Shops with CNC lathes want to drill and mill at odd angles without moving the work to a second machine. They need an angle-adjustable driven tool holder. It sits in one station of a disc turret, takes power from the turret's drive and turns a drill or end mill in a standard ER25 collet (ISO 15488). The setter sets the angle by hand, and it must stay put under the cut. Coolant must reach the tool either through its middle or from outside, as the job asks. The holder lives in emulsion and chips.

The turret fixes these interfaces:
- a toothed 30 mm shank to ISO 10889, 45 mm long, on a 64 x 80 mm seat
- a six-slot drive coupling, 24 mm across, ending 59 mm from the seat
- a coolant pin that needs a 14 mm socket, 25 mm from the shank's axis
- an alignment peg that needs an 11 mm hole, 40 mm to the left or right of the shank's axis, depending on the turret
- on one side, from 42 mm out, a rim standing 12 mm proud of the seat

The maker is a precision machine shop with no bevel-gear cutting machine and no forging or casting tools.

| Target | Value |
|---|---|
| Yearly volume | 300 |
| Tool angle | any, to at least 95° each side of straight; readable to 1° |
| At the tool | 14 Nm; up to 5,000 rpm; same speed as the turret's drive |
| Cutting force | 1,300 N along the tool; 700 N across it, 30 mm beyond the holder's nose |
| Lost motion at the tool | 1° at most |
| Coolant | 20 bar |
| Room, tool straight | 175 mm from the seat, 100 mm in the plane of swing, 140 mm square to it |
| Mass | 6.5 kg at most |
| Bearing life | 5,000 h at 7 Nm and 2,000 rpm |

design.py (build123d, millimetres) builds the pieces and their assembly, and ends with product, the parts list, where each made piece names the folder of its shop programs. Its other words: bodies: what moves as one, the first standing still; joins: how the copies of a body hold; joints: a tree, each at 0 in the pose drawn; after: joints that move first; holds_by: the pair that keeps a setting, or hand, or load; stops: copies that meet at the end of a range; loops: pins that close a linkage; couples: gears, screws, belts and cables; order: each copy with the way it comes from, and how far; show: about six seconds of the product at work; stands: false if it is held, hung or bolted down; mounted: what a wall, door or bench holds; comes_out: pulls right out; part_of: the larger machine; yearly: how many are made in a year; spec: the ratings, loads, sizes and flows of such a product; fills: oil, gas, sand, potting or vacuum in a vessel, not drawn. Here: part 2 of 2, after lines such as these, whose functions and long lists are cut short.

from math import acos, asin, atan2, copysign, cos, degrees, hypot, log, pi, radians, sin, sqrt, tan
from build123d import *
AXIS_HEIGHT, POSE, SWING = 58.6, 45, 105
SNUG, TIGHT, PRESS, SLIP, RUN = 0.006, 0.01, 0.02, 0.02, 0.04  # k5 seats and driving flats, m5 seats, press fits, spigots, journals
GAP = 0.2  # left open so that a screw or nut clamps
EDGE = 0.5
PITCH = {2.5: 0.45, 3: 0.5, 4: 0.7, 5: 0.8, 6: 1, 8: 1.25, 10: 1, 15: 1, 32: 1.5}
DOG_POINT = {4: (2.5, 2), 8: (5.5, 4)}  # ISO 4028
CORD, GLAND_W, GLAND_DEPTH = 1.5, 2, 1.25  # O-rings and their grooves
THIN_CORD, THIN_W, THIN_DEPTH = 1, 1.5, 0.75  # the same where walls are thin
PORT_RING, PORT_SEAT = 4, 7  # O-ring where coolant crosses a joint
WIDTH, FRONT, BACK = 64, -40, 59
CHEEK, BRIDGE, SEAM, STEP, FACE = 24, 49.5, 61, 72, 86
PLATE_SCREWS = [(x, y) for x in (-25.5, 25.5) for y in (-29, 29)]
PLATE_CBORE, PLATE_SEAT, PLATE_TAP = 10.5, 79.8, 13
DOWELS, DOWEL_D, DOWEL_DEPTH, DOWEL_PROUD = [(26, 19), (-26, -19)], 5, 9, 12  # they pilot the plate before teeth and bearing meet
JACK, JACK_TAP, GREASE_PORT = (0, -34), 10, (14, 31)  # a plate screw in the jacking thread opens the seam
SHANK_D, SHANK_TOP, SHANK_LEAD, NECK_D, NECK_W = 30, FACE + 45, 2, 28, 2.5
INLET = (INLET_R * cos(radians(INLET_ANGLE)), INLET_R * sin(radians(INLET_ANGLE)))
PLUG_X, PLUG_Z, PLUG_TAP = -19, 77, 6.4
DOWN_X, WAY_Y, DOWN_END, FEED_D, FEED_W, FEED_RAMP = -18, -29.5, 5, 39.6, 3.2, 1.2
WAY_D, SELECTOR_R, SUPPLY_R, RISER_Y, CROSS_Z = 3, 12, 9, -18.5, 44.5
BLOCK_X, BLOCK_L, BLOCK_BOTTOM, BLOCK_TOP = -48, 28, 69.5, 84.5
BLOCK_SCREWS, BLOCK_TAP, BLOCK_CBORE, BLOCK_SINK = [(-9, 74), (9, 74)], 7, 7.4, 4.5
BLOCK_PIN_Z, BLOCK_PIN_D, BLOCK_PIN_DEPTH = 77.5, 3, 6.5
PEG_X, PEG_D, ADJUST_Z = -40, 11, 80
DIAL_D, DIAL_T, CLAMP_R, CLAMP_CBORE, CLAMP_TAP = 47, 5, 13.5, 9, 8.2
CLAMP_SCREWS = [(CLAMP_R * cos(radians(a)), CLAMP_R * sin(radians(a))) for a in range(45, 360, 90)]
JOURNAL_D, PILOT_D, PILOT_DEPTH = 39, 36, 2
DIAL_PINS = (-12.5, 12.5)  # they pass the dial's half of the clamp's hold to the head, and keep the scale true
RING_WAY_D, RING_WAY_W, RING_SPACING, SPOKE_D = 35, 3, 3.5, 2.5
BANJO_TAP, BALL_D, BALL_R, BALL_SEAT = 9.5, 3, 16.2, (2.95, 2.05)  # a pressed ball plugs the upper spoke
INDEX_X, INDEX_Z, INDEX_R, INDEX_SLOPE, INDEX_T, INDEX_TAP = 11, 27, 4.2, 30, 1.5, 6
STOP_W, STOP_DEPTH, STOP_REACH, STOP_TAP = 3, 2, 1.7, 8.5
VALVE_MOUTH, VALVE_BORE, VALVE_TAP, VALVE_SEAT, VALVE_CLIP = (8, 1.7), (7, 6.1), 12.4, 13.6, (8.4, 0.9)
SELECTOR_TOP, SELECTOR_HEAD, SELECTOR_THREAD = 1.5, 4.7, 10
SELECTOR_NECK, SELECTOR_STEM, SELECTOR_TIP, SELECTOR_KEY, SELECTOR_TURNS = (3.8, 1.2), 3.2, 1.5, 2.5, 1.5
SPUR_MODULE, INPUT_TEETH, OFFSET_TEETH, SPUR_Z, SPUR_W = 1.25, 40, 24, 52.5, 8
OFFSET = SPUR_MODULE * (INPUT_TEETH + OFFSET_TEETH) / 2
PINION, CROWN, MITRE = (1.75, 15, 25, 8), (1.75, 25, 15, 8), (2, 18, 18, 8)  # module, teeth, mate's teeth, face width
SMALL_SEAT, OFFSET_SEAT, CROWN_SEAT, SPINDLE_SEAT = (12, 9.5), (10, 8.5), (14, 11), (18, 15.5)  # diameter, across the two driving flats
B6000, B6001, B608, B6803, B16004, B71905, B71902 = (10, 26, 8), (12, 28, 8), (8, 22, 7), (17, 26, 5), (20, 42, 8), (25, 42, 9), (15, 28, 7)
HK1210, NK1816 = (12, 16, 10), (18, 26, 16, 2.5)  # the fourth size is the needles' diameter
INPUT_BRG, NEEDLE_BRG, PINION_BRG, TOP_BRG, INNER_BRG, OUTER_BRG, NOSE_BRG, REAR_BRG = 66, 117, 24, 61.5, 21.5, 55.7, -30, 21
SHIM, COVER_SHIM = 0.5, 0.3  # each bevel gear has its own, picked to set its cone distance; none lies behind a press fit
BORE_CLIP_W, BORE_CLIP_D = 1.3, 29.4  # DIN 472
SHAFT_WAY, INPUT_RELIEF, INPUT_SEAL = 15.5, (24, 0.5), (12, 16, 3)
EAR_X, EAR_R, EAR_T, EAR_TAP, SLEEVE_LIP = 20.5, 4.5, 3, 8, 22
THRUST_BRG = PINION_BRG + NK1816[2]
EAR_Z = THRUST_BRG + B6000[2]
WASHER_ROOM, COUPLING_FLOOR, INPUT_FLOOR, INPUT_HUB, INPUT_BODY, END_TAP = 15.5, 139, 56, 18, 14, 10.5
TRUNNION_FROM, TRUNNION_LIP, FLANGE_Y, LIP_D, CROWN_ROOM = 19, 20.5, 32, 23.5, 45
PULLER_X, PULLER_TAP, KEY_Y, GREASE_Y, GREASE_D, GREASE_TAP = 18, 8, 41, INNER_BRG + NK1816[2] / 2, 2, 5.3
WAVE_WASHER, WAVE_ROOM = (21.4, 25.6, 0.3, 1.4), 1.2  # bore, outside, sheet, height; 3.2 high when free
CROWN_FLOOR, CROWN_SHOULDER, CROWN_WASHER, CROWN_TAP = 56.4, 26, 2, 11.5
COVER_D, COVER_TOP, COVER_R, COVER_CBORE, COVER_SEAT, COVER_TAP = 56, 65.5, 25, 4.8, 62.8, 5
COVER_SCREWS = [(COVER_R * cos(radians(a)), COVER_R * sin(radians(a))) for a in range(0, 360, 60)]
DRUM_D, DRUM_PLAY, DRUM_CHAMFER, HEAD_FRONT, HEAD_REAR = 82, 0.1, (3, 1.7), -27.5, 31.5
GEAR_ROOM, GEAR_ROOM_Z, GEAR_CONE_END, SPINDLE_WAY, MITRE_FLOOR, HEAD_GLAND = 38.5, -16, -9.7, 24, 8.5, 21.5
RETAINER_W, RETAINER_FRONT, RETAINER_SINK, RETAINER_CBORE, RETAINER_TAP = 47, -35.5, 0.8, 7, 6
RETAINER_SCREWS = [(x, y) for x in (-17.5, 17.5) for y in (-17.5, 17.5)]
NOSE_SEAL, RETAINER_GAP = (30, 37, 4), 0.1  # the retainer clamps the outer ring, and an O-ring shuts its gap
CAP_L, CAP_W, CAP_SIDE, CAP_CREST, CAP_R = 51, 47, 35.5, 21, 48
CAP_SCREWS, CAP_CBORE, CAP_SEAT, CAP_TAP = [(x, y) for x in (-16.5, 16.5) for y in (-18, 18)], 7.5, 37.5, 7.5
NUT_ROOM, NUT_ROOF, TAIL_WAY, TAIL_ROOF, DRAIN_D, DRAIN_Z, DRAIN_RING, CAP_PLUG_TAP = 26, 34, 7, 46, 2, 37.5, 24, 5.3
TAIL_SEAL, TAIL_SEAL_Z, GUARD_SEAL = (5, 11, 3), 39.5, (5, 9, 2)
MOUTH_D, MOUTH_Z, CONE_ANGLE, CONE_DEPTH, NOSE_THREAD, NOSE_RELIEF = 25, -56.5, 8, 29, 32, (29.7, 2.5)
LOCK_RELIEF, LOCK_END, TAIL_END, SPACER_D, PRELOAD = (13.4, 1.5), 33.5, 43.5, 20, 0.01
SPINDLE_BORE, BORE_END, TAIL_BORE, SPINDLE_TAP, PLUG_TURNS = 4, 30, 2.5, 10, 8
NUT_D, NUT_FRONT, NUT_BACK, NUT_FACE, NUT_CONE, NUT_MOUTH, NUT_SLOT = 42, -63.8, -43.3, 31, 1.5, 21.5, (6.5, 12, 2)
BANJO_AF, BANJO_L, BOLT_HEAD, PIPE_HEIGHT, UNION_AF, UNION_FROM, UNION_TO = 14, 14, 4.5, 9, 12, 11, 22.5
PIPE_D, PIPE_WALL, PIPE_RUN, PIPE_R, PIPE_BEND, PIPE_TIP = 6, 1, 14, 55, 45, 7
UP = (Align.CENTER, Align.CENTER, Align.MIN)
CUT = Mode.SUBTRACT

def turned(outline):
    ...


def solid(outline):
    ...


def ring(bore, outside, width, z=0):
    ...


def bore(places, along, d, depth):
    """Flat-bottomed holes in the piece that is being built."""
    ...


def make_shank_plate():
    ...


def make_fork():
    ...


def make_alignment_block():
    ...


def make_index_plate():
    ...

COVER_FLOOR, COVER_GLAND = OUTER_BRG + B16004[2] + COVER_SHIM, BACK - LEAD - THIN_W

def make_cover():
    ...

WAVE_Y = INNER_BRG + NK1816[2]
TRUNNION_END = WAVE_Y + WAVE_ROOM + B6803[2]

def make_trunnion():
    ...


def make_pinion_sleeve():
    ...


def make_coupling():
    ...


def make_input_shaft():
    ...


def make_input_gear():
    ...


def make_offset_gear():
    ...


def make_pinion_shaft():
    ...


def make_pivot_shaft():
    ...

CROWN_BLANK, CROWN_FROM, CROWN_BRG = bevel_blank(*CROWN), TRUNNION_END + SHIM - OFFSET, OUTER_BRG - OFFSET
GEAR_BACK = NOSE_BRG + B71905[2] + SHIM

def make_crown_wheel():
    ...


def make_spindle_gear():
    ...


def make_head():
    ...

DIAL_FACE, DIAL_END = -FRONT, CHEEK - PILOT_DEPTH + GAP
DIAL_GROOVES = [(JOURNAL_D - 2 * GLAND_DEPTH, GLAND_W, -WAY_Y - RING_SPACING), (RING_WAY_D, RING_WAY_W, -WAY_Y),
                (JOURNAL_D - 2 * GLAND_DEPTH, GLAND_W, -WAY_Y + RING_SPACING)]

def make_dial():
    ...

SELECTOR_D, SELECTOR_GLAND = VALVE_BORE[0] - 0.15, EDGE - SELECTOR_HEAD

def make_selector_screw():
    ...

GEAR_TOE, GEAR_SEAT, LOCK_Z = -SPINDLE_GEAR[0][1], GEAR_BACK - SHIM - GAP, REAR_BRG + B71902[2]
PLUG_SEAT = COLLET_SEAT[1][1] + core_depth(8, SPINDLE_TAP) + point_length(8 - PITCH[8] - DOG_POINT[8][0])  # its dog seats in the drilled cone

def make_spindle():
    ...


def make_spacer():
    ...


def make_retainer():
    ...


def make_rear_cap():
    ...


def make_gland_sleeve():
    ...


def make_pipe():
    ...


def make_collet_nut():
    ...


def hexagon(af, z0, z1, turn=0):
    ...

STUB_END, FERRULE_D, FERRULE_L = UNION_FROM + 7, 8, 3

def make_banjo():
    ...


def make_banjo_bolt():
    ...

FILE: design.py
def make_union_nut():
    with BuildPart() as nut:
        add(hexagon(UNION_AF, UNION_FROM, UNION_TO, 30))
        bore([(0, 0, 0)], (0, 0, 1), 10, STUB_END + FERRULE_L)
        bore([(0, 0, 0)], (0, 0, 1), PIPE_D + GAP, UNION_TO)
    return nut.part


def screw(m, length, head, key):
    top = head[-1][1]
    with BuildPart() as body:
        add(solid([(0.8 * m, -length), (m, 0.1 * m - length), *head]))
        with BuildSketch(Plane.XY.offset(top)):
            RegularPolygon(key / 2, 6, major_radius=False)
        extrude(amount=-0.65 * key, mode=CUT)
    return body.part


def make_cap_screw(m, length):
    d, key = {2.5: (4.5, 2), 4: (7, 3), 5: (8.5, 4), 6: (10, 5)}[m]
    return screw(m, length, [(m, 0), (d, 0), (d, 0.9 * m), (0.9 * d, m)], key)


def make_button_screw(m, length):
    return screw(m, length, [(m, 0), (1.9 * m, 0), (1.9 * m, 0.08 * m), (1.7 * m, 0.25 * m), (1.3 * m, 0.44 * m), (0.85 * m, 0.55 * m)], {3: 2, 5: 3}[m])


def make_countersunk_screw(m, length):
    return screw(m, length, [(m, -0.62 * m), (2.24 * m, 0)], 2)


def make_set_screw(m, length):
    return screw(m, length, [(m, 0)], m / 2)


def make_dog_screw(m, length):
    d, dog = DOG_POINT[m]
    return make_set_screw(m, length - dog) + solid([(d, -length), (d, dog - length)])


def make_thin_nut():
    with BuildPart() as nut:
        add(hexagon(8, 0, 2.5))
        Hole(2.5)
    return nut.part


def make_lock_nut():
    with BuildPart() as nut:
        add(turned([(15, 0), (21, 0), (25, 1.2), (25, 5), (15, 5)]))
        with PolarLocations(12.5, 4):
            Box(4, 4, 5, align=UP, mode=CUT)
    return nut.part


def make_dowel(d, length):
    return solid([(d - 0.3, 0), (d, EDGE), (d, length - EDGE), (d - 0.3, length)])


def make_shim(d, outside, thick):
    return ring(d + 0.06, outside - 0.1, thick)


def make_wave_washer(d, outside, sheet, high):
    wave, turns = (high - sheet) / 2, [radians(a) for a in range(0, 360, 10)]
    rims = [Edge.make_spline([(r * cos(a), r * sin(a), wave * cos(3 * a) - sheet / 2) for a in turns], periodic=True) for r in (d / 2, outside / 2)]
    with BuildPart() as washer:
        extrude(Face.make_surface_from_curves(*rims), amount=sheet, dir=(0, 0, 1))
    return washer.part


def make_o_ring(d, cord=CORD):
    return Torus((d + cord) / 2, cord / 2)


def make_inner_ring(d, outside, width):
    return ring(d, d + 0.32 * (outside - d), width)


def make_outer_ring(d, outside, width):
    lip, land = d + 0.32 * (outside - d) + 0.1, outside - 0.32 * (outside - d)  # with its balls and its two sunk seals
    return turned([(outside, 0), (outside, width), (land, width), (land, width - 0.3), (lip, width - 0.3), (lip, 0.3), (land, 0.3), (land, 0)])


NEEDLE_BEARING_BORE = 12  # shaft diameter, inside the needles
NEEDLE_BEARING_OD = 16  # outside diameter, once pressed in
NEEDLE_BEARING_L = 10  # width
NEEDLE_BEARING_NEEDLE = 1.5  # needle diameter
NEEDLE_BEARING_N = 22  # needles
NEEDLE_BEARING_WALL = 0.5  # cup wall


def make_needle_bearing_cup():
    with BuildPart() as cup:
        Cylinder(NEEDLE_BEARING_OD / 2, NEEDLE_BEARING_L)
        fillet(cup.edges().filter_by(GeomType.CIRCLE), 0.8 * NEEDLE_BEARING_WALL)  # drawn and rolled over
        Cylinder(NEEDLE_BEARING_OD / 2 - NEEDLE_BEARING_WALL, NEEDLE_BEARING_L - 2 * NEEDLE_BEARING_WALL, mode=Mode.SUBTRACT)
        Cylinder(NEEDLE_BEARING_BORE / 2 + 0.2 * NEEDLE_BEARING_NEEDLE, NEEDLE_BEARING_L, mode=Mode.SUBTRACT)  # the lips keep the cage in
    return Pos(0, 0, NEEDLE_BEARING_L / 2) * cup.part


def make_needle_bearing_needles():
    middle, room = (NEEDLE_BEARING_BORE + NEEDLE_BEARING_NEEDLE) / 2, NEEDLE_BEARING_L - 2 * NEEDLE_BEARING_WALL
    with BuildPart() as needles:
        Cylinder(middle + 0.25 * NEEDLE_BEARING_NEEDLE, room - 0.2)  # the cage
        Cylinder(middle - 0.2 * NEEDLE_BEARING_NEEDLE, room, mode=Mode.SUBTRACT)
        with PolarLocations(middle, NEEDLE_BEARING_N):
            Cylinder(NEEDLE_BEARING_NEEDLE / 2 - 0.01, room - 0.4 * NEEDLE_BEARING_NEEDLE - 0.6)
    return Pos(0, 0, NEEDLE_BEARING_L / 2) * needles.part


def make_gear_bearing_ring(d, outside, width, needle):
    wall = (outside - d) / 2 - needle
    with BuildPart() as race:
        add(ring(d + 1, outside, width))
        bore([(0, 0, wall)], (0, 0, 1), outside - 2 * wall, width - 2 * wall)
        add(ring(outside - EDGE, outside, needle, (width - needle) / 2), mode=CUT)  # grease groove and hole
        bore([(0, 0, width / 2)], (0, 1, 0), GREASE_D, outside)
    return race.part


def make_gear_bearing_needles(d, outside, width, needle):
    middle, room = (d + needle) / 2, width - (outside - d) + 2 * needle
    with BuildPart() as needles, Locations((0, 0, width / 2)):
        Cylinder(middle + 0.25 * needle, room - GAP)  # the cage
        Cylinder(middle - 0.2 * needle, room, mode=CUT)
        with PolarLocations(middle, 18):
            Cylinder((needle - SLIP) / 2, room - 1.6)
    return needles.part


def make_circlip(groove, thick, band, lug, gap, hole):
    """Band and lugs stand outward from a shaft's groove; negative, inward from a bore's."""
    r = groove / 2
    with BuildPart() as clip:
        add(ring(groove, groove + 2 * lug, thick))
        with Locations((0, -r, 0)):
            Box(gap + 2 * abs(lug), groove, 2 * thick, mode=Mode.INTERSECT)
        add(ring(groove, groove + 2 * band, thick))
        with Locations((0, -r, 0)):
            Box(gap, groove, 2 * thick, mode=CUT)
        across = (gap + abs(lug)) / 2
        bore([(x, -sqrt((r + lug / 2) ** 2 - across**2), 0) for x in (-across, across)], (0, 0, 1), hole, thick)
    return clip.part


def make_lip_seal(d, outside, width):
    """Its lip and its open side face +z, toward the liquid."""
    wall = (outside - d) / 8
    return turned([(d + 2 * wall, 0), (outside, 0), (outside, width), (outside - 2 * wall, width), (outside - 2 * wall, wall),
                   (d + 3 * wall, wall), (d + 2 * wall, width - wall), (d, width - wall), (d, width - 1.5 * wall)])


# ---- Places
BASE = Pos(0, 0, AXIS_HEIGHT)
TO_BACK, TO_FRONT, TO_LEFT, OVER = Rot(-90, 0, 0), Rot(90, 0, 0), Rot(0, -90, 0), Rot(180, 0, 0)
HEAD = BASE * Rot(0, -POSE, 0)
SWIVEL = BASE * TO_BACK
CARTRIDGE = BASE * Pos(0, OFFSET, 0)
PIVOT = HEAD * TO_BACK
UPRIGHT = CARTRIDGE * Rot(0, 0, POSE * CROWN[1] / PINION[1])
SPINDLE = HEAD * Rot(0, 0, 90)
ON_DIAL = HEAD * TO_FRONT * Pos(0, 0, DIAL_FACE)
VALVE = ON_DIAL * Pos(0, SELECTOR_R, 0)
UNION = ON_DIAL * Pos(0, 0, PIPE_HEIGHT) * TO_FRONT

if __name__ == "__main__":
    gear_needles = [CARTRIDGE * Pos(0, 0, PINION_BRG), SWIVEL * Pos(0, 0, INNER_BRG)]
    adjusters = [BASE * Pos(PEG_X, 0, ADJUST_Z) * way for way in (TO_FRONT, TO_BACK)]
    ports = [BASE * Pos(DOWN_X, WAY_Y, SEAM), HEAD * Pos(0, RISER_Y, HEAD_REAR), *[HEAD * TO_FRONT * Pos(0, y, DIAL_END) for y in (SELECTOR_R, -SUPPLY_R)]]
    assembly = Compound(children=[
        BASE * make_fork(),  # Fork-1
        BASE * make_shank_plate(),  # Shank plate-1
        *[BASE * Pos(x, y, PLATE_SEAT) * make_cap_screw(6, 30) for x, y in PLATE_SCREWS],  # Plate screw
        *[BASE * Pos(x, y, SEAM + DOWEL_PROUD) * OVER * make_dowel(DOWEL_D, 20) for x, y in DOWELS],  # Plate dowel
        BASE * Pos(0, 0, FACE + 1) * make_o_ring(NECK_D, 2),  # Shank O-ring-1
        BASE * Pos(PLUG_X, FRONT + GAP, PLUG_Z) * TO_FRONT * make_set_screw(5, 5),  # Gallery plug-1
        BASE * Pos(*GREASE_PORT, FACE - GAP) * make_set_screw(5, 5),  # Spur grease plug-1
        BASE * Pos(0, GREASE_Y, GAP - WIDTH / 2) * OVER * make_set_screw(4, 4),  # Mitre grease plug-1
        BASE * Pos(0, KEY_Y, STOP_REACH - CROWN_ROOM / 2 - 10) * OVER * make_dog_screw(4, 10),  # Key screw-1
        *[place * Pos(0, 0, -GLAND_DEPTH / 2) * make_o_ring(PORT_RING) for place in ports],  # Port O-ring
        BASE * make_alignment_block(),  # Alignment block-1
        *[BASE * Pos(BLOCK_X + BLOCK_SINK, y, z) * TO_LEFT * make_cap_screw(4, 16) for y, z in BLOCK_SCREWS],  # Block screw
        BASE * Pos(5.5 - WIDTH / 2, 0, BLOCK_PIN_Z) * TO_LEFT * make_dowel(BLOCK_PIN_D, 8),  # Block dowel-1
        *[place * Pos(0, 0, 21) * make_set_screw(5, 16) for place in adjusters],  # Alignment screw
        *[place * Pos(0, 0, BLOCK_L / 2) * make_thin_nut() for place in adjusters],  # Alignment nut
        BASE * Pos(0, FRONT + INDEX_T, 0) * TO_FRONT * make_index_plate(),  # Index plate-1
        *[BASE * Pos(x, FRONT, INDEX_Z) * TO_FRONT * make_button_screw(3, 6) for x in (-INDEX_X, INDEX_X)],  # Index screw
        BASE * Pos(0, STOP_REACH - CHEEK - 10, INDEX_Z) * TO_FRONT * make_dog_screw(4, 10),  # Stop pin-1
        BASE * make_input_shaft(),  # Input shaft-1
        BASE * make_coupling(),  # Coupling-1
        BASE * make_input_gear(),  # Input gear-1
        *[BASE * Pos(0, 0, z) * way * ring(5.3, 15, 1) for z, way in ((INPUT_FLOOR, OVER), (COUPLING_FLOOR, Rot()))],  # End washer
        *[BASE * Pos(0, 0, z) * way * Pos(0, 0, 1) * make_button_screw(5, 10) for z, way in ((INPUT_FLOOR, OVER), (COUPLING_FLOOR, Rot()))],  # End screw
        BASE * Pos(0, 0, NEEDLE_BRG) * make_needle_bearing_cup(),  # Needle bearing cup-1
        BASE * Pos(0, 0, NEEDLE_BRG) * make_needle_bearing_needles(),  # Needle bearing needles-1
        BASE * Pos(0, 0, SHANK_TOP - EDGE - INPUT_SEAL[2]) * make_lip_seal(*INPUT_SEAL),  # Input seal-1
        BASE * Pos(0, 0, INPUT_BRG) * make_inner_ring(*B6001),  # Bearing 6001 inner-1
        BASE * Pos(0, 0, INPUT_BRG) * make_outer_ring(*B6001),  # Bearing 6001 outer-1
        BASE * Pos(0, 0, INPUT_BRG) * OVER * make_circlip(BORE_CLIP_D, 1.2, -2.3, -4.8, 5.4, 1.7),  # Bore circlip-1
        *[place * make_gear_bearing_ring(*NK1816) for place in gear_needles],  # Gear bearing ring
        *[place * make_gear_bearing_needles(*NK1816) for place in gear_needles],  # Gear bearing needles
        UPRIGHT * make_pinion_shaft(),  # Pinion shaft-1
        UPRIGHT * make_offset_gear(),  # Offset gear-1
        CARTRIDGE * make_pinion_sleeve(),  # Pinion sleeve-1
        *[CARTRIDGE * Pos(x, 0, EAR_Z - SHIM) * make_shim(4, 8, SHIM) for x in (-EAR_X, EAR_X)],  # Shim 4
        *[CARTRIDGE * Pos(x, 0, EAR_Z + EAR_T) * make_cap_screw(4, 10) for x in (-EAR_X, EAR_X)],  # Sleeve screw
        CARTRIDGE * Pos(0, 0, THRUST_BRG) * make_inner_ring(*B6000),  # Bearing 6000 inner-1
        CARTRIDGE * Pos(0, 0, THRUST_BRG) * make_outer_ring(*B6000),  # Bearing 6000 outer-1
        UPRIGHT * Pos(0, 0, SPUR_Z + SPUR_W) * make_shim(8, 14, 2 * SHIM),  # Shim 8-1
        UPRIGHT * Pos(0, 0, TOP_BRG) * make_inner_ring(*B608),  # Bearing 608 inner-1
        UPRIGHT * Pos(0, 0, TOP_BRG) * make_outer_ring(*B608),  # Bearing 608 outer-1
        PIVOT * make_pivot_shaft(),  # Pivot shaft-1
        PIVOT * Pos(0, 0, OFFSET) * make_crown_wheel(),  # Crown wheel-1
        PIVOT * Pos(0, 0, TRUNNION_END) * make_shim(14, 20, SHIM),  # Shim 14-1
        PIVOT * Pos(0, 0, CROWN_FLOOR) * ring(5.3, 15, CROWN_WASHER),  # Crown washer-1
        PIVOT * Pos(0, 0, CROWN_FLOOR + CROWN_WASHER) * make_cap_screw(5, 12),  # Crown screw-1
        SWIVEL * Pos(0, 0, WAVE_Y + WAVE_ROOM / 2) * make_wave_washer(*WAVE_WASHER),  # Wave washer-1
        SWIVEL * Pos(0, 0, WAVE_Y + WAVE_ROOM) * make_inner_ring(*B6803),  # Bearing 6803 inner-1
        SWIVEL * Pos(0, 0, WAVE_Y + WAVE_ROOM) * make_outer_ring(*B6803),  # Bearing 6803 outer-1
        SWIVEL * Pos(0, 0, OUTER_BRG) * make_inner_ring(*B16004),  # Bearing 16004 inner-1
        SWIVEL * Pos(0, 0, OUTER_BRG) * make_outer_ring(*B16004),  # Bearing 16004 outer-1
        SWIVEL * Pos(0, 0, COVER_FLOOR - COVER_SHIM) * make_shim(30, 42, COVER_SHIM),  # Shim 30-1
        SWIVEL * make_trunnion(),  # Trunnion-1
        SWIVEL * make_cover(),  # Cover-1
        SWIVEL * Pos(0, 0, COVER_GLAND + THIN_W / 2) * make_o_ring(CROWN_ROOM - 2 * THIN_DEPTH, THIN_CORD),  # Cover O-ring-1
        *[SWIVEL * Pos(x, y, COVER_SEAT) * make_cap_screw(2.5, 8) for x, y in COVER_SCREWS],  # Cover screw
        HEAD * make_head(),  # Head-1
        PIVOT * Pos(0, 0, HEAD_GLAND + THIN_W / 2) * make_o_ring(JOURNAL_D + 2 * (THIN_DEPTH - THIN_CORD), THIN_CORD),  # Head O-ring-1
        HEAD * TO_FRONT * make_dial(),  # Dial-1
        *[HEAD * TO_FRONT * Pos(x, 0, DIAL_END - 8) * make_dowel(DOWEL_D, 16) for x in DIAL_PINS],  # Dial dowel
        *[HEAD * TO_FRONT * Pos(0, 0, z) * make_o_ring(d) for d, _, z in DIAL_GROOVES[::2]],  # Dial O-ring
        HEAD * Pos(0, WAY_Y, BALL_R) * Sphere(BALL_D / 2),  # Spoke ball-1
        *[ON_DIAL * Pos(x, y, -DIAL_T) * make_cap_screw(5, 20) for x, y in CLAMP_SCREWS],  # Clamp screw
        VALVE * make_selector_screw(),  # Selector screw-1
        VALVE * Pos(0, 0, SELECTOR_GLAND + THIN_W / 2) * make_o_ring(VALVE_BORE[0] - 2 * THIN_DEPTH, THIN_CORD),  # Selector O-ring-1
        VALVE * Pos(0, 0, -SELECTOR_TOP) * make_circlip(VALVE_CLIP[0], 0.8, -1.1, -2.4, 2.4, 1),  # Selector circlip-1
        SPINDLE * make_spindle(),  # Spindle-1
        SPINDLE * Pos(0, 0, PLUG_SEAT - 12) * OVER * make_dog_screw(8, 12),  # Spindle plug-1
        SPINDLE * OVER * make_spindle_gear(),  # Spindle gear-1
        HEAD * Pos(0, 0, GEAR_BACK - SHIM) * make_shim(18, 30, SHIM),  # Shim 18-1
        HEAD * make_spacer(),  # Spacer-1
        HEAD * Pos(0, 0, NOSE_BRG) * make_inner_ring(*B71905),  # Bearing 71905 inner-1
        HEAD * Pos(0, 0, NOSE_BRG) * make_outer_ring(*B71905),  # Bearing 71905 outer-1
        HEAD * Pos(0, 0, REAR_BRG - PRELOAD) * make_inner_ring(*B71902),  # Bearing 71902 inner-1
        HEAD * Pos(0, 0, REAR_BRG) * make_outer_ring(*B71902),  # Bearing 71902 outer-1
        HEAD * Pos(0, 0, LOCK_Z - PRELOAD) * make_lock_nut(),  # Lock nut-1
        HEAD * make_collet_nut(),  # Collet nut-1
        HEAD * make_retainer(),  # Retainer-1
        HEAD * Pos(0, 0, HEAD_FRONT - THIN_DEPTH / 2) * make_o_ring(B71905[1], THIN_CORD),  # Retainer O-ring-1
        HEAD * Pos(0, 0, NOSE_BRG - EDGE) * OVER * make_lip_seal(*NOSE_SEAL),  # Nose seal-1
        *[HEAD * Pos(x, y, RETAINER_FRONT + RETAINER_SINK + (RETAINER_CBORE - 2.24 * 3) / 2) * OVER * make_countersunk_screw(3, 12) for x, y in RETAINER_SCREWS],  # Retainer screw
        HEAD * make_rear_cap(),  # Rear cap-1
        HEAD * Pos(0, 0, TAIL_SEAL_Z) * make_lip_seal(*TAIL_SEAL),  # Rotary seal-1
        HEAD * Pos(0, 0, NUT_ROOF) * make_lip_seal(*GUARD_SEAL),  # Guard seal-1
        HEAD * make_gland_sleeve(),  # Gland sleeve-1
        HEAD * Pos(0, 0, HEAD_REAR + THIN_W / 2) * make_o_ring(B71902[1] + 2 * (THIN_DEPTH - THIN_CORD), THIN_CORD),  # Gland O-ring-1
        HEAD * Pos(0, CAP_W / 2 - GAP, CROSS_Z) * TO_BACK * make_set_screw(4, 4),  # Cap plug-1
        *[HEAD * Pos(x, y, CAP_SEAT) * make_cap_screw(4, 12) for x, y in CAP_SCREWS],  # Cap screw
        ON_DIAL * make_banjo(),  # Banjo-1
        ON_DIAL * make_banjo_bolt(),  # Banjo bolt-1
        *[ON_DIAL * Pos(0, 0, z) * ring(10.2, BANJO_AF, 1) for z in (0, 1 + BANJO_L)],  # Sealing ring
        UNION * Pos(0, 0, STUB_END) * ring(PIPE_D, FERRULE_D, FERRULE_L),  # Ferrule-1
        UNION * make_union_nut(),  # Union nut-1
        ON_DIAL * Plane((0, -UNION_FROM, PIPE_HEIGHT), x_dir=(0, -1, 0), z_dir=(1, 0, 0)).location * make_pipe(),  # Pipe-1
    ])


def at(place, x=0, y=0, z=0):
    return list((place * Pos(x, y, z)).position)


def made(name, material, finish, **more):
    return {name: {"folder": name.lower().replace(" ", "_"), "material": material, "finish": finish, **more}}


def bought(name, finish="blackened steel", **more):
    return {"bought": name, "finish": finish, **more}


def thread(male, d, start, end):
    return [{"male": male, "d": d, "pitch": PITCH[d], "from": start, "to": end}]


def copies(name, count):
    return [f"{name}-{k + 1}" for k in range(count)]


def rings(number):
    return [f"Bearing {number} {part}-1" for part in ("inner", "outer")]


def put(names, way, travel):
    return {"put": [names] if isinstance(names, str) else names, "from": way, "travel": travel}


CASE_STEEL, ALLOY_STEEL, C45 = "case-hardening steel 16MnCr5", "alloy steel 42CrMo4", "steel C45"
ABOVE, BELOW, AHEAD, BEHIND, LEFT = [0, 0, 1], [0, 0, -1], [0, -1, 0], [0, 1, 0], [-1, 0, 0]
NOSE = [sin(radians(POSE)), 0, -cos(radians(POSE))]
TAIL = [-v for v in NOSE]
BEARINGS = {**{number: "sealed deep groove ball bearing {} C3, {} x {} x {}".format(number, *size)
               for number, size in ((6000, B6000), (6001, B6001), (608, B608))},  # their tight seats would use up a normal clearance
            6803: "BEARING 6803", 16004: "deep groove ball bearing 16004, 20 x 42 x 8",
            71905: "sealed angular contact bearing 71905, 25 x 42 x 9, 25 deg, P4", 71902: "sealed angular contact bearing 71902, 15 x 28 x 7, 25 deg, P4"}
NEEDLE_BEARING, GEAR_BEARING = "drawn cup needle bearing HK1210, 12 x 16 x 10", "machined needle bearing NK18/16, 18 x 26 x 16"
SHUT, OUT = -360 * SELECTOR_TURNS, 360 * PLUG_TURNS
PIPE_MOUTH = ON_DIAL * Pos(0, -UNION_FROM - PIPE_RUN, PIPE_HEIGHT - PIPE_R) * Rot(PIPE_BEND, 0, 0) * Pos(0, 1 - PIPE_TIP, PIPE_R)

product = {
    "name": "Angle-adjustable driven tool holder, VDI 30, ER25",
    "yearly": 300,
    "part_of": "CNC lathe turret", "stands": False, "mounted": ["Shank plate-1"],
    "pieces": {
        **made("Fork", ALLOY_STEEL, "blackened steel"),
        **made("Shank plate", CASE_STEEL, "blackened steel"),
        **made("Alignment block", C45, "blackened steel", threads=thread(False, 5, [PEG_X, -BLOCK_L / 2, ADJUST_Z], [PEG_X, BLOCK_L / 2, ADJUST_Z])),
        **made("Index plate", "stainless steel 304", "stainless steel"),
        **made("Cover", C45, "blackened steel"),
        **made("Trunnion", CASE_STEEL, "ground steel"),
        **made("Coupling", CASE_STEEL, "steel"),
        **made("Input shaft", CASE_STEEL, "ground steel"),
        **made("Input gear", CASE_STEEL, "steel"),
        **made("Offset gear", CASE_STEEL, "steel"),
        **made("Pinion shaft", CASE_STEEL, "ground steel"),
        **made("Pinion sleeve", ALLOY_STEEL, "steel"),
        **made("Crown wheel", CASE_STEEL, "steel"),
        **made("Pivot shaft", CASE_STEEL, "ground steel"),
        **made("Spindle gear", CASE_STEEL, "steel"),
        **made("Head", ALLOY_STEEL, "blackened steel"),
        **made("Dial", "stainless steel 420", "stainless steel"),
        **made("Selector screw", "stainless steel 304", "stainless steel"),
        **made("Spindle", CASE_STEEL, "bright steel"),
        **made("Spacer", C45, "ground steel"),
        **made("Retainer", C45, "blackened steel"),
        **made("Rear cap", C45, "blackened steel"),
        **made("Gland sleeve", "stainless steel 420", "stainless steel"),
        **made("Pipe", "copper", "copper"),
        **{f"Bearing {number} {part}": bought(name, "ground steel", material="bearing steel 100Cr6")
           for number, name in BEARINGS.items() for part in ("inner", "outer")},
        "Needle bearing cup": bought(NEEDLE_BEARING, "bright steel", material="case-hardened sheet steel", grams=2.53),
        "Needle bearing needles": bought(NEEDLE_BEARING, "bright steel", material="bearing steel 100Cr6 needles in a steel cage", grams=2.07),
        "Gear bearing ring": bought(GEAR_BEARING, "ground steel", material="bearing steel 100Cr6"),
        "Gear bearing needles": bought(GEAR_BEARING, "bright steel", material="bearing steel 100Cr6 needles in a steel cage"),
        "Plate screw": bought("ISO4762 M6x30"),
        "Clamp screw": bought("ISO4762 M5x20"),  # class 12.9; at 8.5 Nm the four hold the head with 210 Nm
        "Block screw": bought("ISO4762 M4x16"),
        "Cap screw": bought("ISO4762 M4x12"),
        "Cover screw": bought("ISO4762 M2.5x8"),
        "Sleeve screw": bought("ISO4762 M4x10"),
        "Crown screw": bought("ISO4762 M5x12"),
        "Retainer screw": bought("ISO10642 M3x12"),
        "End screw": bought("ISO7380 M5x10"),
        "Index screw": bought("ISO7380 M3x6", "stainless steel"),
        "Alignment screw": bought("ISO4026 M5x16"),
        **{name: bought("ISO4026 M5x5") for name in ("Gallery plug", "Spur grease plug")},
        **{name: bought("ISO4026 M4x4") for name in ("Cap plug", "Mitre grease plug")},
        **{name: bought(f"set screw with dog point M{m} x {length}, ISO 4028", material="steel 45H", threads=thread(True, m, [0, 0, 0], [0, 0, DOG_POINT[m][1] - length]))
           for name, m, length in (("Stop pin", 4, 10), ("Key screw", 4, 10), ("Spindle plug", 8, 12))},  # the crown wheel is greased through the key screw's hole
        "Alignment nut": bought("ISO4035 M5"),
        "End washer": bought("large or penny washer ISO7093 M5, 15 x 1, zinc steel", "zinc steel", material="steel"),
        "Crown washer": bought("thick washer DIN 7349 M5, 5.3 x 15 x 2", material="steel"),
        **{name: bought(f"hardened dowel pin {d} m6 x {length}, steel, ISO 8734", "ground steel", material="hardened steel, 60 HRC")
           for name, d, length in (("Plate dowel", DOWEL_D, 20), ("Dial dowel", DOWEL_D, 16), ("Block dowel", BLOCK_PIN_D, 8))},
        "Spoke ball": bought("BALL 3", "bright steel"),
        "Bore circlip": bought("bore circlip DIN 472 28 x 1.2, groove 29.4 x 1.3", material="spring steel", flexible=True),
        "Selector circlip": bought("bore circlip DIN 472 8 x 0.8, groove 8.4 x 0.9", "stainless steel", material="stainless spring steel", flexible=True),
        # It keeps the pivot shaft out against the cover when the teeth carry no load.
        "Wave washer": bought("wave spring washer for bearing 6000, 25.6 x 21.4 x 0.3, 40 N", "bright steel", material="spring steel", grams=0.365, flexible=True),
        **{f"Shim {d}": bought(f"shim ring {d} x {outside} x {thick:g}, steel, DIN 988", "steel", material="steel")
           for d, outside, thick in ((4, 8, SHIM), (8, 14, 2 * SHIM), (14, 20, SHIM), (30, 42, COVER_SHIM))},
        "Shim 18": bought("precision shim ring 18 x 30 x 0.5, hardened steel", "steel", material="steel"),
        "Lock nut": bought("lock nut KM2, M15 x 1, 25 x 5, DIN 981", material="steel", threads=thread(False, 15, [0, 0, 0], [0, 0, 5])),
        "Collet nut": bought("collet nut ER25, ISO 15488, M32 x 1.5", "bright steel", material="hardened steel",
                             threads=thread(False, NOSE_THREAD, [0, 0, MOUTH_Z], [0, 0, NUT_BACK])),
        "Shank O-ring": bought("ORING 28x2", "black rubber", material="rubber NBR"),
        **{f"{name} O-ring": bought(f"ORING {size}", "black rubber", material="rubber FKM") for name, size in (
            ("Port", "4x1.5"), ("Dial", "36.5x1.5"), ("Cover", "43.5x1"), ("Head", "38.5x1"), ("Retainer", "42x1"), ("Gland", "27.5x1"), ("Selector", "5.5x1"))},
        **{f"{name} seal": bought("rotary shaft seal {} x {} x {}, type G, FKM".format(*size), "black rubber", material="rubber FKM")
           for name, size in (("Nose", NOSE_SEAL), ("Input", INPUT_SEAL), ("Guard", GUARD_SEAL))},
        "Rotary seal": bought("high-speed pressure lip seal 5 x 11 x 3, carbon-filled PTFE lip in an FKM-coated case, 25 bar", "black plastic", material="PTFE and rubber FKM"),
        "Banjo": bought("banjo fitting M10 x 1 for tube 6", "zinc steel", material="brass",
                        threads=thread(True, 10, [0, -STUB_END, PIPE_HEIGHT], [0, 2 - UNION_FROM, PIPE_HEIGHT])),
        "Banjo bolt": bought("banjo bolt M10 x 1 x 23", "zinc steel", material="plated steel", threads=thread(True, 10, [0, 0, -7], [0, 0, 3])),
        "Union nut": bought("union nut M10 x 1 for tube 6, DIN 3870 LL", "zinc steel", material="brass",
                            threads=thread(False, 10, [0, 0, UNION_FROM], [0, 0, STUB_END + 2])),
        "Ferrule": bought("compression ferrule for tube 6", "brass", material="brass"),
        "Sealing ring": bought("flat sealing ring DIN 7603 10 x 14 x 1, aluminium, for M10", "aluminium", material="aluminium, soft"),
    },
    "bodies": {
        "frame": ["Fork-1"],
        "input": ["Input shaft-1", "Coupling-1", "Input gear-1", *copies("End washer", 2), *copies("End screw", 2), "Bearing 6001 inner-1", "Needle bearing needles-1"],
        "pinion": ["Pinion shaft-1", "Offset gear-1", "Shim 8-1", "Gear bearing needles-1", "Bearing 6000 inner-1", "Bearing 608 inner-1"],
        "crown": ["Crown wheel-1", "Bearing 16004 inner-1"],
        "pivot": ["Pivot shaft-1", "Shim 14-1", "Crown washer-1", "Crown screw-1", "Gear bearing needles-2", "Bearing 6803 inner-1"],
        "head": ["Head-1", "Head O-ring-1", "Dial-1", *copies("Dial dowel", 2), *copies("Dial O-ring", 2), *copies("Clamp screw", 4),
                 *copies("Port O-ring", 4)[1:], "Spoke ball-1", "Selector circlip-1",
                 "Bearing 71905 outer-1", "Bearing 71902 outer-1", "Retainer-1", "Retainer O-ring-1", "Nose seal-1", *copies("Retainer screw", 4),
                 "Rear cap-1", "Rotary seal-1", "Guard seal-1", "Gland sleeve-1", "Gland O-ring-1", "Cap plug-1", *copies("Cap screw", 4),
                 "Banjo-1", "Banjo bolt-1", *copies("Sealing ring", 2), "Ferrule-1", "Union nut-1", "Pipe-1"],
        "spindle": ["Spindle-1", "Spindle gear-1", "Shim 18-1", "Spacer-1", "Lock nut-1", "Bearing 71905 inner-1", "Bearing 71902 inner-1"],
        "nut": ["Collet nut-1"],
        "inner selector": ["Spindle plug-1"],
        "pipe selector": ["Selector screw-1", "Selector O-ring-1"],
    },
    "fills": [{"in": room, "of": "semi-fluid EP gear grease, NLGI 00", "litres": litres} for room, litres in (("Fork-1", 0.008), ("Head-1", 0.004))],  # a third of each room
    # The lock nut and the screws that the user doesn't work are set with thread locker, the plugs and the seams of plate and cap with sealant; these films aren't listed
    # The shaft seals are drawn at their fitted sizes, without the oversize of their rubber cases
    "joins": [
        *[[a, b, "press"] for a, b in [
            ("Plate dowel-1", "Fork-1"), ("Plate dowel-2", "Fork-1"), ("Block dowel-1", "Alignment block-1"), ("Trunnion-1", "Fork-1"),
            ("Dial dowel-1", "Dial-1"), ("Dial dowel-2", "Dial-1"), ("Spoke ball-1", "Dial-1"),
            ("Needle bearing cup-1", "Shank plate-1"), ("Gear bearing ring-1", "Pinion sleeve-1"), ("Gear bearing ring-2", "Trunnion-1"),
            ("Nose seal-1", "Retainer-1"), ("Input seal-1", "Shank plate-1"), ("Guard seal-1", "Gland sleeve-1"), ("Rotary seal-1", "Rear cap-1"),
            ("Coupling-1", "Input shaft-1"), ("Offset gear-1", "Pinion shaft-1"),
            ("Bearing 6001 inner-1", "Input shaft-1"), ("Bearing 6000 inner-1", "Pinion shaft-1"), ("Bearing 608 inner-1", "Pinion shaft-1"),
            ("Bearing 16004 inner-1", "Crown wheel-1"), ("Bearing 71905 inner-1", "Spindle-1")]],
        ["Ferrule-1", "Pipe-1", "crimp"],  # the union nut's cone swages it on; the cones aren't drawn
    ],
    "joints": [
        {"name": "swivel", "type": "hinge", "on": "frame", "moves": "head", "at": at(BASE), "axis": AHEAD,
         "range": [-SWING - POSE, SWING - POSE], "holds_by": ["Dial-1", "Fork-1"]},  # the clamp screws pinch the cheek between dial and head
        {"name": "input", "type": "hinge", "on": "frame", "moves": "input", "at": at(BASE, z=INPUT_BRG), "axis": ABOVE, "after": {"swivel": 0}},
        {"name": "pinion", "type": "hinge", "on": "frame", "moves": "pinion", "at": at(UPRIGHT, z=PINION_BRG), "axis": ABOVE},
        {"name": "crown", "type": "hinge", "on": "frame", "moves": "crown", "at": at(SWIVEL, z=OUTER_BRG), "axis": BEHIND},
        # The pivot shaft's needles lie in the trunnion on which the head swings; its turn is counted from the head, as the spindle's gear feels it
        {"name": "pivot", "type": "hinge", "on": "head", "moves": "pivot", "at": at(SWIVEL, z=INNER_BRG), "axis": BEHIND},
        {"name": "spindle", "type": "hinge", "on": "head", "moves": "spindle", "at": at(HEAD, z=NOSE_BRG), "axis": TAIL},
        {"name": "nut", "type": "screw", "on": "spindle", "moves": "nut", "at": at(HEAD, z=MOUTH_Z), "axis": NOSE,
         "pitch": PITCH[NOSE_THREAD], "range": [0, 3240], "comes_out": True},  # from empty and run home; the collet is the user's
        # The rotary seal lies before both selectors, so it is wet whichever way the coolant leaves.
        {"name": "inner selector", "type": "screw", "on": "spindle", "moves": "inner selector", "at": at(HEAD, z=PLUG_SEAT), "axis": NOSE,
         "pitch": PITCH[8], "range": [0, OUT], "comes_out": True},  # a 4 mm key takes it out through the collet seat
        {"name": "pipe selector", "type": "screw", "on": "head", "moves": "pipe selector", "at": at(VALVE), "axis": AHEAD,
         "pitch": PITCH[5], "range": [SHUT, 0], "holds_by": ["Selector O-ring-1", "Dial-1"]},
    ],
    "stops": [*[{"joint": "swivel", "at": end - POSE, "between": ["Head-1", "Stop pin-1"]} for end in (-SWING, SWING)],
              {"joint": "inner selector", "at": 0, "between": ["Spindle plug-1", "Spindle-1"]},
              {"joint": "pipe selector", "at": SHUT, "between": ["Selector screw-1", "Dial-1"]},
              {"joint": "pipe selector", "at": 0, "between": ["Selector screw-1", "Selector circlip-1"]}],
    # The crown wheel's flats hold the pivot shaft while the head swings round it, so the spindle's gear rolls on its mate.
    "loops": [{"between": ["pivot", "crown"], "at": at(PIVOT, CROWN_SEAT[1] / 2, 0, OFFSET + CROWN_BLANK[1][1]), "axis": BEHIND}],

    "couples": [
        {"follows": "pinion", "drive": "input", "ratio": -INPUT_TEETH / OFFSET_TEETH, "between": ["Offset gear-1", "Input gear-1"]},
        {"follows": "crown", "drive": "pinion", "ratio": -PINION[1] / CROWN[1], "between": ["Crown wheel-1", "Pinion shaft-1"]},
        {"follows": "spindle", "drive": "pivot", "ratio": 1, "between": ["Spindle gear-1", "Pivot shaft-1"]},
    ],
    "order": [
        {"group": "spindle", "steps": [
            {"put": ["Retainer-1"]}, put("Nose seal-1", TAIL, 15), put("Spindle-1", NOSE, 90), put(rings(71905), TAIL, 80),
            put("Retainer O-ring-1", TAIL, 80), put("Shim 18-1", TAIL, 70), put("Spindle gear-1", TAIL, 70), put("Spacer-1", TAIL, 60)]},
        {"group": "gland", "steps": [{"put": ["Gland sleeve-1"]}, put("Guard seal-1", NOSE, 15)]},
        {"group": "cap", "steps": [
            {"put": ["Rear cap-1"]}, put("Rotary seal-1", NOSE, 20), put("Gland O-ring-1", NOSE, 10), put("@gland", NOSE, 20), put("Cap plug-1", BEHIND, 10)]},
        {"group": "head", "steps": [
            {"put": ["Head-1"]}, put("@spindle", NOSE, 80), put(copies("Retainer screw", 4), NOSE, 40), put(rings(71902), TAIL, 30),
            put("Lock nut-1", TAIL, 20), put("Port O-ring-2", TAIL, 20), put("@cap", TAIL, 20), put(copies("Cap screw", 4), TAIL, 30),
            put(["Port O-ring-3", "Port O-ring-4"], AHEAD, 10), put("Head O-ring-1", BEHIND, 10)]},
        {"group": "selector", "steps": [{"put": ["Selector screw-1"]}, put("Selector O-ring-1", AHEAD, 10)]},
        {"group": "dial", "steps": [
            {"put": ["Dial-1"]}, put("Spoke ball-1", TAIL, 15), put(copies("Dial dowel", 2), BEHIND, 15), put("Dial O-ring-2", BEHIND, 25),
            put("Dial O-ring-1", BEHIND, 25), put("@selector", AHEAD, 20), put("Selector circlip-1", AHEAD, 10)]},
        {"group": "trunnion", "steps": [{"put": ["Trunnion-1"]}, put(["Gear bearing ring-2", "Gear bearing needles-2"], BEHIND, 30)]},
        {"group": "crown", "steps": [{"put": ["Crown wheel-1"]}, put(rings(16004), BEHIND, 15)]},
        {"group": "cover", "steps": [{"put": ["Cover-1"]}, put("Cover O-ring-1", AHEAD, 10), put("Shim 30-1", AHEAD, 15)]},
        {"group": "pinion", "steps": [
            {"put": ["Pinion sleeve-1"]}, put(rings(6000), BELOW, 30), put(["Gear bearing ring-1", "Gear bearing needles-1"], BELOW, 20),
            put("Pinion shaft-1", BELOW, 50), put("Offset gear-1", ABOVE, 25), put("Shim 8-1", ABOVE, 15), put(rings(608), ABOVE, 15)]},
        {"group": "input", "steps": [{"put": ["Input shaft-1"]}, put(rings(6001), BELOW, 25)]},
        {"group": "block", "steps": [
            {"put": ["Alignment block-1"]}, put("Block dowel-1", [1, 0, 0], 10), put("Alignment screw-1", AHEAD, 20), put("Alignment screw-2", BEHIND, 20),
            put("Alignment nut-1", AHEAD, 15), put("Alignment nut-2", BEHIND, 15)]},
        {"group": "shank", "steps": [
            {"put": ["Shank plate-1"]}, put("Gallery plug-1", AHEAD, 10), put("Spur grease plug-1", ABOVE, 10),
            put(["Needle bearing cup-1", "Needle bearing needles-1"], ABOVE, 15),
            put("@input", BELOW, 85), put("Bore circlip-1", BELOW, 15), put("Input gear-1", BELOW, 15), put("End washer-1", BELOW, 10),
            put("End screw-1", BELOW, 20), put("Input seal-1", ABOVE, 15), put("Coupling-1", ABOVE, 15), put("End washer-2", ABOVE, 10), put("End screw-2", ABOVE, 20)]},
        {"group": "pipe", "steps": [{"put": ["Pipe-1"]}, put("Union nut-1", TAIL, 15), put("Ferrule-1", TAIL, 15), put("Banjo-1", TAIL, 15)]},
        {"put": ["Fork-1"]}, put("@head", BELOW, 90), put("@dial", AHEAD, 25), put(copies("Clamp screw", 4), AHEAD, 30),
        put("Stop pin-1", AHEAD, 25), put("Index plate-1", AHEAD, 10), put(copies("Index screw", 2), AHEAD, 10),
        put("Key screw-1", BELOW, 15), put("Pivot shaft-1", BEHIND, 55),
        put("@trunnion", BEHIND, 45),  # a tube presses on its bare back face, over the shaft that already lies in mesh
        put("Mitre grease plug-1", BELOW, 10), put("Wave washer-1", BEHIND, 30), put(rings(6803), BEHIND, 30),
        put(copies("Shim 4", 2), ABOVE, 20), put("@pinion", ABOVE, 50), put(copies("Sleeve screw", 2), ABOVE, 25),
        put("Shim 14-1", BEHIND, 20), put("@crown", BEHIND, 20), put("Crown washer-1", BEHIND, 15), put("Crown screw-1", BEHIND, 25),
        put("@cover", BEHIND, 15), put(copies("Cover screw", 6), BEHIND, 15),
        put(copies("Plate dowel", 2), ABOVE, 15), put("Port O-ring-1", ABOVE, 10),
        put("@shank", ABOVE, 25), put(copies("Plate screw", 4), ABOVE, 45), put("@block", LEFT, 15), put(copies("Block screw", 2), LEFT, 25),
        put("Sealing ring-1", AHEAD, 10), put("@pipe", AHEAD, 30), put("Sealing ring-2", AHEAD, 10), put("Banjo bolt-1", AHEAD, 30),
        put("Shank O-ring-1", ABOVE, 65), put("Spindle plug-1", NOSE, 45), put("Collet nut-1", NOSE, 20),
    ],
    "show": [
        {"move": {"swivel": SWING - POSE}, "seconds": 1},
        {"move": {"swivel": -SWING - POSE}, "seconds": 2},
        {"move": {"swivel": 0}, "seconds": 1.2},
        {"move": {"input": 1080, "swivel": 0}, "seconds": 2.5, "steady": True},
    ],
    "spec": {
        "mates": [["Shank plate-1", "VDI 30 holder", at(BASE, z=FACE), ABOVE], ["Spindle-1", "ER25 chuck", at(HEAD, z=MOUTH_Z), NOSE]],
        "work": [{"drive": "input", "by": "motor", "out": "spindle", "travel": 360, "newtons": 16000, "rated": 18000}],
        "loads": [{"joint": "input", "newton_metres": 18},
                  {"on": "Spindle-1", "newtons": 1500, "way": TAIL, "at": at(HEAD, z=MOUTH_Z)},
                  {"on": "Spindle-1", "newtons": 800, "way": BEHIND, "at": at(HEAD, z=MOUTH_Z)},
                  {"in": "Pipe-1", "bar": 20}],
        "flows": [{"of": "coolant emulsion", "bar": 20, "in": at(BASE, *INLET, FACE - 1), "out": out, "bore": SPOKE_D,
                   "open": {"inner selector": plug, "pipe selector": valve}, "shut": {"inner selector": 0, "pipe selector": SHUT}}
                  for plug, valve, out in ((OUT, SHUT, at(HEAD, z=MOUTH_Z + 1)), (0, 0, at(PIPE_MOUTH)))],
        "grams": 5600,
    },
}
